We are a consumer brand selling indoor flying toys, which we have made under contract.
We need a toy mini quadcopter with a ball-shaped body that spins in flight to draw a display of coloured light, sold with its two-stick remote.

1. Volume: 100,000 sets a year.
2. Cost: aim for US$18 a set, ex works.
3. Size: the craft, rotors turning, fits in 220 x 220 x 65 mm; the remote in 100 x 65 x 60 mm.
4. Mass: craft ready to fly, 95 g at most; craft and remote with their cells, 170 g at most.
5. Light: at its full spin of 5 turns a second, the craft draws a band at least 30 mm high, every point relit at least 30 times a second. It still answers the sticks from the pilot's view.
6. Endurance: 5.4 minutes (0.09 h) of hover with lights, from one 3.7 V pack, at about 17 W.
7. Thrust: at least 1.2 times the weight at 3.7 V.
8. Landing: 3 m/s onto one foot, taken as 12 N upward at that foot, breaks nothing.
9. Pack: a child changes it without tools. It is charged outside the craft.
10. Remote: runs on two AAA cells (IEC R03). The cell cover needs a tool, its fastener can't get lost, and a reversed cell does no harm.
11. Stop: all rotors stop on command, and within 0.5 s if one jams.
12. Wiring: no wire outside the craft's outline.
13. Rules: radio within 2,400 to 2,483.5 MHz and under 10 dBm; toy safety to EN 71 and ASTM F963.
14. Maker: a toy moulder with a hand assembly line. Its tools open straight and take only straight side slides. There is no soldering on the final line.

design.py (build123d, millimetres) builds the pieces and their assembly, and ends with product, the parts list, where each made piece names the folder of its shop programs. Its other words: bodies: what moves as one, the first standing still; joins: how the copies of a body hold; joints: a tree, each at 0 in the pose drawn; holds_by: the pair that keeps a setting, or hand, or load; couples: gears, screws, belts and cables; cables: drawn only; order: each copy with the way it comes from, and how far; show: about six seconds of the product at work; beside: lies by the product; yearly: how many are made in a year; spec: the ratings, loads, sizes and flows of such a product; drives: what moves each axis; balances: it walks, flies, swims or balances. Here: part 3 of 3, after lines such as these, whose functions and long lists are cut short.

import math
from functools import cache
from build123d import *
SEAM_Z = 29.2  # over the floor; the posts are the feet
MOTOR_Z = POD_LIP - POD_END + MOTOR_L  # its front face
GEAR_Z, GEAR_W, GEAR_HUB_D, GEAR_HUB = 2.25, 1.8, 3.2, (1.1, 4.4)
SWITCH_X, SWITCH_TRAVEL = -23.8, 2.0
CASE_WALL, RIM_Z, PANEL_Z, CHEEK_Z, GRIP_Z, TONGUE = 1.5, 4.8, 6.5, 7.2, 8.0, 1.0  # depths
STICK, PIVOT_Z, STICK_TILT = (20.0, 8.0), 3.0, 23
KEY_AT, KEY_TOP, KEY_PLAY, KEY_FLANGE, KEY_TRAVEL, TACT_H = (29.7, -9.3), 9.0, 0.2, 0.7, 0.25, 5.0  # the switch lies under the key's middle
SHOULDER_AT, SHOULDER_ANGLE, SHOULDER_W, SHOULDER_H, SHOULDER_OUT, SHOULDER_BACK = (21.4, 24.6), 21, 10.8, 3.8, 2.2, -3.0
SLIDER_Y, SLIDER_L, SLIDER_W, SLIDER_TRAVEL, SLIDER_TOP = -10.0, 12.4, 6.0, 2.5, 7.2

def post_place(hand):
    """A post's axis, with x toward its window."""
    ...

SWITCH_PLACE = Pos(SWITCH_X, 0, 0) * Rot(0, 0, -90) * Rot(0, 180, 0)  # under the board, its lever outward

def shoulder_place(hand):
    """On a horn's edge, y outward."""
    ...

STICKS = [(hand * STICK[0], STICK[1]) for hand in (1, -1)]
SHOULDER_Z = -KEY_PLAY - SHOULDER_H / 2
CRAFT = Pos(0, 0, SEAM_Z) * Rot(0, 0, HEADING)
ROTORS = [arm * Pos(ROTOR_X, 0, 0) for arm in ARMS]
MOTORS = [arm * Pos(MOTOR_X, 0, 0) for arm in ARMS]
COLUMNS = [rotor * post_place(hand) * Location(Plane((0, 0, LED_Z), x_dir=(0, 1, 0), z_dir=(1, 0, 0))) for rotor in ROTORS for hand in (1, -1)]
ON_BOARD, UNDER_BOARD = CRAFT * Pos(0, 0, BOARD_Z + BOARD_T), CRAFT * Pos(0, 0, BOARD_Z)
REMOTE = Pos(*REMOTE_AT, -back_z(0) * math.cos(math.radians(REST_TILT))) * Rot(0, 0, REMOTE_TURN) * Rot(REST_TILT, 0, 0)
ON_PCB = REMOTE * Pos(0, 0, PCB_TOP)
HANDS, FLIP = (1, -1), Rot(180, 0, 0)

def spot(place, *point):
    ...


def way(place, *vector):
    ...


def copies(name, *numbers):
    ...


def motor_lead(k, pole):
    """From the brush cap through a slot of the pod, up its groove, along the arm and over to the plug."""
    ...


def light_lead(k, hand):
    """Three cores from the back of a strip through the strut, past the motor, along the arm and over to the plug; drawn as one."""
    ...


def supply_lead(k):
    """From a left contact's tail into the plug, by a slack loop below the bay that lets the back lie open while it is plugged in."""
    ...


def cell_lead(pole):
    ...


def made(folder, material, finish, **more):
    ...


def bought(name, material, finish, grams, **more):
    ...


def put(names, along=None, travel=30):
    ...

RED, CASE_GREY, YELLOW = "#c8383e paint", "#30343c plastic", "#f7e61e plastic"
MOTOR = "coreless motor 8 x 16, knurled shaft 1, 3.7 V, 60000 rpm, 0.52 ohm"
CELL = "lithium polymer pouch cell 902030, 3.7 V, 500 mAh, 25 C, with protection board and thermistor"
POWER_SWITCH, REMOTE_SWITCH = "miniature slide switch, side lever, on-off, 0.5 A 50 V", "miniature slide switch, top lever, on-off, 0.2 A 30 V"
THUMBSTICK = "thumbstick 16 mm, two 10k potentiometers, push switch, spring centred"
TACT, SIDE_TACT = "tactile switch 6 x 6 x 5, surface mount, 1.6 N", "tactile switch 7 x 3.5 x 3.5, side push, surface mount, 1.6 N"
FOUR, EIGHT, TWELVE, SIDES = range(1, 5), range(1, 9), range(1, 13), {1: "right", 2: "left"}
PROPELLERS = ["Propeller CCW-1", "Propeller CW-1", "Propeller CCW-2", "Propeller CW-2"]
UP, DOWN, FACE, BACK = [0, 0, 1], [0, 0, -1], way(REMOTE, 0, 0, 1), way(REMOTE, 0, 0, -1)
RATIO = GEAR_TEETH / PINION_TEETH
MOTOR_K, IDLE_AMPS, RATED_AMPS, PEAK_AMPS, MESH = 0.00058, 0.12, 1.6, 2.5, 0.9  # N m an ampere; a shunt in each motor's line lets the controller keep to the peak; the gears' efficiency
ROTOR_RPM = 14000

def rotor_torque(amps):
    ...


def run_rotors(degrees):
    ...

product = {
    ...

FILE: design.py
    "pieces": {
        "Lower shell": made("lower_shell", "ABS", RED), "Upper shell": made("upper_shell", "ABS", RED),
        "Fork bottom": made("fork_bottom", "ABS", RED), "Fork top": made("fork_top", "ABS", RED),
        "LED strip": made("led_strip", "FR4", "black plastic"), "LED window": made("led_window", "PC", "#f4eeee plastic"),
        "Pinion": made("pinion", "acetal (POM)", "white plastic"), "Rotor gear": made("rotor_gear", "PA6", "#efe9d6 plastic"),
        "Rotor shaft": made("rotor_shaft", "stainless steel 304", "stainless steel"),
        "Propeller CCW": made("propeller_ccw", "PP", "#333335 plastic"), "Propeller CW": made("propeller_cw", "PP", "#333335 plastic"),
        "Flight board": made("flight_board", "FR4", "green plastic"),
        "Pack guide": made("pack_guide", "ABS", "black plastic"),
        "Barometer ring": made("barometer_ring", "foam", "white foam"), "Barometer foam": made("barometer_foam", "foam", "black foam"), "Cell pad": made("cell_pad", "foam", "white foam"),
        "Battery tray": made("battery_tray", "ABS", RED), "Battery lid": made("battery_lid", "ABS", "black plastic"),
        "Remote back": made("remote_back", "ABS", CASE_GREY), "Remote front": made("remote_front", "ABS", CASE_GREY), "Remote door": made("remote_door", "ABS", CASE_GREY),
        "Remote board": made("remote_board", "FR4", "green plastic"),
        "Stick cap": made("stick_cap", "ABS", YELLOW), "Shoulder key": made("shoulder_key", "ABS", YELLOW), "Power slider": made("power_slider", "ABS", YELLOW),
        "Crescent key right": made("crescent_key_right", "ABS", YELLOW), "Crescent key left": made("crescent_key_left", "ABS", YELLOW),
        "Lamp lens": made("lamp_lens", "PC", "#140c10 plastic"),
        "Cell contact": made("cell_contact", "stainless spring steel 301", "nickel", flexible=True), "Cell bridge": made("cell_bridge", "stainless spring steel 301", "nickel", flexible=True),
        "Motor can": bought(MOTOR, "steel, nickel plated", "nickel", 3.7), "Motor shaft": bought(MOTOR, "stainless steel", "steel", 0.15),
        "Bush": bought("sintered bronze bush 1.5 x 3 x 2, oil filled", "sintered bronze", "bronze", 0.07),
        "Shell screw": {"bought": "TAPPING 1.4x6"}, "Case screw": {"bought": "TAPPING 1.7x6"}, "Door screw": {"bought": "TAPPING 1.7x8"},
        "Retaining washer": bought("nylon retaining washer for a 1.7 screw, 1.4 x 3.6 x 0.5", "PA6", "white plastic", 0.005),
        "Motor socket": bought("JST EH header B2B-EH-A, 2 poles, 2.5 mm, 3 A", "PA6", "#efe9d6 plastic", 0.18),
        "Motor plug": bought("JST EH plug EHR-2, 2 poles, 2.5 mm, 3 A", "PA6", "white plastic", 0.15),
        "Supply socket": bought("Molex PicoBlade 53048 header, right angle, 2 poles, 1.25 mm", "PA6", "#efe9d6 plastic", 0.06),
        "Supply plug": bought("Molex PicoBlade 51021 plug, 2 poles, 1.25 mm", "PA6", "white plastic", 0.04),
        "Light socket": bought("Molex PicoBlade 53047 header, 6 poles, 1.25 mm", "PA6", "#efe9d6 plastic", 0.12),
        "Light plug": bought("Molex PicoBlade 51021 plug, 6 poles, 1.25 mm", "PA6", "white plastic", 0.1),
        "Barometer": bought("barometer BMP280, 3 V", "steel", "nickel", 0.01),
        "Power switch": bought(POWER_SWITCH, "zinc steel", "zinc steel", 0.24), "Power switch lever": bought(POWER_SWITCH, "pom", "black plastic", 0.04),
        "Battery plug": bought("battery blade connector, board plug, 2 poles, 3 mm, 10 A", "PA6", "black plastic", 0.3),
        "Battery socket": bought("battery blade connector, pack socket, 2 poles, 3 mm, 10 A", "PA6", "black plastic", 0.2),
        "Cell": bought(CELL, "foil pouch, lithium polymer", "silver foil", 11.0), "Cell protection": bought(CELL, "circuit board under polyimide tape", "yellow tape", 0.6),
        "Thumbstick": bought(THUMBSTICK, "zinc steel", "zinc steel", 3.6), "Thumbstick lever": bought(THUMBSTICK, "pom", "black plastic", 0.4),
        "Tact switch": bought(TACT, "pa6", "black plastic", 0.25), "Tact button": bought(TACT, "pom", "grey plastic", 0.03),
        "Side switch": bought(SIDE_TACT, "pa6", "black plastic", 0.15), "Side button": bought(SIDE_TACT, "pom", "grey plastic", 0.01),
        "Remote switch": bought(REMOTE_SWITCH, "zinc steel", "zinc steel", 0.51), "Remote switch lever": bought(REMOTE_SWITCH, "pom", "black plastic", 0.04),
        "AAA cell": {"bought": "CELL AAA", "grams": 11.5},
    },
    # The remote is a thing of its own, linked by radio
    "bodies": {
        "airframe": ["Lower shell-1", "Upper shell-1"],
        **{f"rotor {n}": [f"Rotor shaft-{n}", f"Rotor gear-{n}", PROPELLERS[n - 1]] for n in FOUR},
        **{f"motor {n}": [f"Motor shaft-{n}", f"Pinion-{n}"] for n in FOUR},
        "power lever": ["Power switch lever-1"],
        **{f"{side} stick": [f"Thumbstick lever-{n}", f"Stick cap-{n}"] for n, side in SIDES.items()},
        **{f"{side} crescent": [f"Crescent key {side}-1", f"Tact button-{n}"] for n, side in SIDES.items()},
        **{f"{side} shoulder": [f"Shoulder key-{n}", f"Side button-{n}"] for n, side in SIDES.items()},
        "slider": ["Power slider-1", "Remote switch lever-1"],
    },
    "joins": [
        *[[f"Fork bottom-{n}", other, "glue"] for n in FOUR for other in (f"Fork top-{n}", "Lower shell-1")],  # solvent cement: a landing levers a strut out of its seat with 90 N, too much for the dome's screw
        *[[f"Motor can-{n}", "Lower shell-1", "press"] for n in FOUR],
        *[[f"Bush-{n}", "Lower shell-1" if n < 5 else "Upper shell-1", "press"] for n in EIGHT],
        *[[f"Pinion-{n}", f"Motor shaft-{n}", "press"] for n in FOUR],
        *[[piece, f"Rotor shaft-{n}", "press"] for n in FOUR for piece in (f"Rotor gear-{n}", PROPELLERS[n - 1])],
        *[[f"{kind} socket-{n}", "Flight board-1", "solder"] for kind in ("Motor", "Light") for n in FOUR],
        *[[f"{kind} plug-{n}", f"{kind} socket-{n}", "press"] for kind in ("Motor", "Light") for n in FOUR],  # a friction lock that a hand undoes
        *[[part, "Flight board-1", "solder"] for part in ("Barometer-1", "Power switch-1", "Battery plug-1")],
        ["Barometer ring-1", "Flight board-1", "glue"], ["Barometer foam-1", "Barometer ring-1", "glue"], ["Cell pad-1", "Battery tray-1", "glue"], ["Cell-1", "Cell pad-1", "glue"],  # double-sided tape
        ["Cell protection-1", "Cell-1", "glue"],  # welded to the cell's tabs and taped by its maker
        ["Battery lid-1", "Battery tray-1", "glue"], ["Battery socket-1", "Battery tray-1", "glue"],
        ["Battery tray-1", "Lower shell-1", "snap"],  # a drawer that comes right out for charging, once a thumb lifts its latch
        *[[f"{part}-{n}", "Remote board-1", "solder"] for part in ("Thumbstick", "Tact switch", "Side switch") for n in SIDES],
        *[[part, "Remote board-1", "solder"] for part in ("Remote switch-1", "Supply socket-1")], ["Supply plug-1", "Supply socket-1", "press"],
        *[[part, "Remote back-1", "press"] for part in ("Cell bridge-1", *copies("Cell contact", *SIDES))],  # on their barbs
        *[[f"Stick cap-{n}", f"Thumbstick lever-{n}", "press"] for n in SIDES],
        ["Lamp lens-1", "Remote front-1", "glue"],
    ],
    "joints": [
        *[{"name": f"rotor {n}", "type": "hinge", "on": "airframe", "moves": f"rotor {n}", "at": spot(ROTORS[n - 1], 0, 0, GEAR_Z), "axis": UP} for n in FOUR],
        *[{"name": f"motor {n}", "type": "hinge", "on": "airframe", "moves": f"motor {n}", "at": spot(MOTORS[n - 1], 0, 0, MOTOR_Z), "axis": UP} for n in FOUR],
        {"name": "power", "type": "slide", "on": "airframe", "moves": "power lever", "at": spot(UNDER_BOARD * SWITCH_PLACE, 0, 0, 1.85), "axis": way(UNDER_BOARD * SWITCH_PLACE, -1, 0, 0),
         "range": [0, SWITCH_TRAVEL], "holds_by": ["Power switch lever-1", "Power switch-1"]},
        *[{"name": f"{side} stick", "type": "ball", "on": "airframe", "moves": f"{side} stick", "at": spot(REMOTE, *STICKS[n - 1], PIVOT_Z), "axis": FACE,
           "range": [-STICK_TILT, STICK_TILT], "holds_by": [f"Thumbstick lever-{n}", f"Thumbstick-{n}"]} for n, side in SIDES.items()],
        *[{"name": f"{side} crescent", "type": "slide", "on": "airframe", "moves": f"{side} crescent", "at": spot(ON_PCB, HANDS[n - 1] * KEY_AT[0], KEY_AT[1], TACT_H), "axis": BACK,
           "range": [0, KEY_TRAVEL], "holds_by": [f"Tact button-{n}", f"Tact switch-{n}"]} for n, side in SIDES.items()],
        *[{"name": f"{side} shoulder", "type": "slide", "on": "airframe", "moves": f"{side} shoulder", "at": spot(REMOTE * shoulder_place(HANDS[n - 1]), 0, SHOULDER_BACK, SHOULDER_Z),
           "axis": way(REMOTE * shoulder_place(HANDS[n - 1]), 0, -1, 0), "range": [0, KEY_TRAVEL], "holds_by": [f"Side button-{n}", f"Side switch-{n}"]} for n, side in SIDES.items()],
        {"name": "slider", "type": "slide", "on": "airframe", "moves": "slider", "at": spot(REMOTE, 0, SLIDER_Y, RIM_Z), "axis": way(REMOTE, -1, 0, 0),
         "range": [0, SLIDER_TRAVEL], "holds_by": ["Remote switch lever-1", "Remote switch-1"]},
    ],
    # The pinion drives the gear; the rotor leads here because it is the controlled axis
    "couples": [{"follows": f"motor {n}", "drive": f"rotor {n}", "ratio": -RATIO, "between": [f"Pinion-{n}", f"Rotor gear-{n}"]} for n in FOUR],
    "drives": [{"joint": f"rotor {n}", "by": [f"Motor can-{n}", f"Motor shaft-{n}"], "rated": rotor_torque(RATED_AMPS), "peak": rotor_torque(PEAK_AMPS),
                "speed": ROTOR_RPM * 6, "brake": False} for n in FOUR],
    "balances": True,
    "beside": ["Remote back-1"],
    # Rails. VBAT: the pouch cell, 3.7 V, 10 A at most, through its protection, its leads, the pack's socket and the battery plug; it feeds the motors (2.5 A each at most).
    #   VSW: VBAT behind a P-channel transistor that the power switch turns on, 3 A at most; it feeds the step-up converter and the regulator.
    #   VLED: step-up converter, 4.0 V and 2 A from 3 V up; it feeds the strips (0.25 A each, all white).
    #   +3V0: regulator, 250 mA; controller, transceiver, motion sensor, compass and barometer, all on the flight board. The compass keeps the heading while the craft spins.
    # Motors 1 to 4: a low-side transistor with freewheel diode and a 20 milliohm shunt each, by the motor sockets and two leads. The controller reads each shunt in every pulse.
    # Strips 1 to 8: a data pin of the controller each, by the light sockets and a three-core lead (VLED, data, ground).
    #   The controller adds up the motors' currents and the light that it asks for, and dims the strips to hold VBAT to 10 A.
    # Stop: the remote's stop command, or a motor held at its limit for 0.3 s, pulls all four gates low. On lost signal or low voltage the craft stops spinning and sinks at 0.5 m/s until it stands.
    # The remote runs on 3 V from two AAA cells, by their bridge, two contacts, two leads, the supply plug, a resettable fuse and its slide switch.
    # The pack is charged outside the craft
    "cables": [*[lead(k, hand) for lead in (motor_lead, light_lead) for k in range(4) for hand in HANDS], cell_lead(1), cell_lead(-1), supply_lead(0), supply_lead(1)],
    "order": [
        *[{"group": f"column {n}", "steps": [put(f"LED strip-{n}"), put(f"LED window-{n}", way(COLUMNS[n - 1], 0, 0, 1), 5)]} for n in EIGHT],
        *[{"group": f"fork {n}", "steps": [put(f"Fork bottom-{n}"), put(f"@column {2 * n - 1}", UP, 40), put(f"@column {2 * n}", UP, 40), put(f"Fork top-{n}", UP, 20)]} for n in FOUR],
        *[{"group": f"motor {n}", "steps": [put([f"Motor can-{n}", f"Motor shaft-{n}"]), put(f"Pinion-{n}", UP, 8)]} for n in FOUR],
        *[{"group": f"spindle {n}", "steps": [put(f"Rotor shaft-{n}"), put(f"Rotor gear-{n}", UP, 14)]} for n in FOUR],
        {"group": "top", "steps": [put("Upper shell-1"), put(copies("Bush", 5, 6, 7, 8), DOWN, 15)]},
        {"group": "flight board", "steps": [put("Flight board-1"), put(["Barometer-1", *copies("Motor socket", *FOUR), *copies("Light socket", *FOUR)], UP, 10),
                                            put("Barometer ring-1", UP, 10), put("Barometer foam-1", UP, 10), put(["Power switch-1", "Power switch lever-1"], DOWN, 10), put("Battery plug-1", DOWN, 10)]},
        {"group": "pack", "steps": [put("Battery tray-1"), put("Cell pad-1", UP, 20), put(["Cell-1", "Cell protection-1"], UP, 20), put("Battery socket-1", UP, 15), put("Battery lid-1", UP, 10)]},
        put("Lower shell-1"), put(copies("Bush", *FOUR), UP, 10),
        *[put(f"@{group} {n}", UP, 35) for group in ("motor", "fork", "spindle") for n in FOUR],
        put("Pack guide-1", UP, 15), put("@flight board", UP, 20), put([*copies("Motor plug", *FOUR), *copies("Light plug", *FOUR)], UP, 10),
        put("@top", UP, 30), put(copies("Shell screw", *TWELVE), DOWN, 40), put(PROPELLERS, UP, 15), put("@pack", way(CRAFT, 0, -1, 0), 60),
        {"group": "remote board", "steps": [put("Remote board-1"), put("Supply socket-1", BACK, 10),
                                            *[put([f"{a}-{n}", f"{b}-{n}"], FACE, 15) for a, b in (("Tact switch", "Tact button"), ("Side switch", "Side button"), ("Thumbstick", "Thumbstick lever")) for n in SIDES],
                                            put(["Remote switch-1", "Remote switch lever-1"], FACE, 10), put([*copies("Stick cap", *SIDES), "Power slider-1"], FACE, 20)]},
        {"group": "cell box", "steps": [put("Remote back-1"), put(["Cell bridge-1", *copies("Cell contact", *SIDES)], BACK, 25)]},
        {"group": "remote", "steps": [put("Remote front-1"), put(["Lamp lens-1", "Crescent key right-1", "Crescent key left-1"], BACK, 20), put("@remote board", BACK, 35),
                                      put(copies("Shoulder key", *SIDES), BACK, 15), put("Supply plug-1", way(REMOTE, 0, -1, 0), 5), put("@cell box", BACK, 25), put(copies("Case screw", *FOUR), BACK, 30),
                                      *[put(f"AAA cell-{n}", BACK, 25) for n in SIDES], put("Retaining washer-1", BACK, 15),
                                      {"put": ["Remote door-1"], "path": [[2.5 * v for v in way(REMOTE, 0, -1, 0)], [15 * v for v in BACK]]}, put("Door screw-1", BACK, 15)]},
        put("@remote", UP, 40),
    ],
    "show": [
        {"move": {"left stick.tilt": STICK_TILT, **run_rotors(360)}, "seconds": 1.2},
        {"light": True, "move": {**run_rotors(2160)}, "seconds": 2.0, "steady": True},
        {"move": {"right stick.lean": STICK_TILT, "left stick.tilt": 0, "right crescent": KEY_TRAVEL, **run_rotors(3960)}, "seconds": 2.0, "steady": True},
        {"move": {"right stick.lean": 0, "right crescent": 0, **run_rotors(4320)}, "seconds": 1.0},
    ],
    # Mass is an estimate: 83 g for the craft with its pack, 66 g for the remote with two alkaline cells.
    "spec": {"grams": 149, "volts": 3.7, "watts": 17, "run_hours": 0.09,
             "loads": [{"on": "Fork bottom-1", "newtons": 12, "way": UP, "at": spot(ROTORS[0] * post_place(1), 0, 0, -SEAM_Z)}]},  # a landing on one post at 3 m/s
}
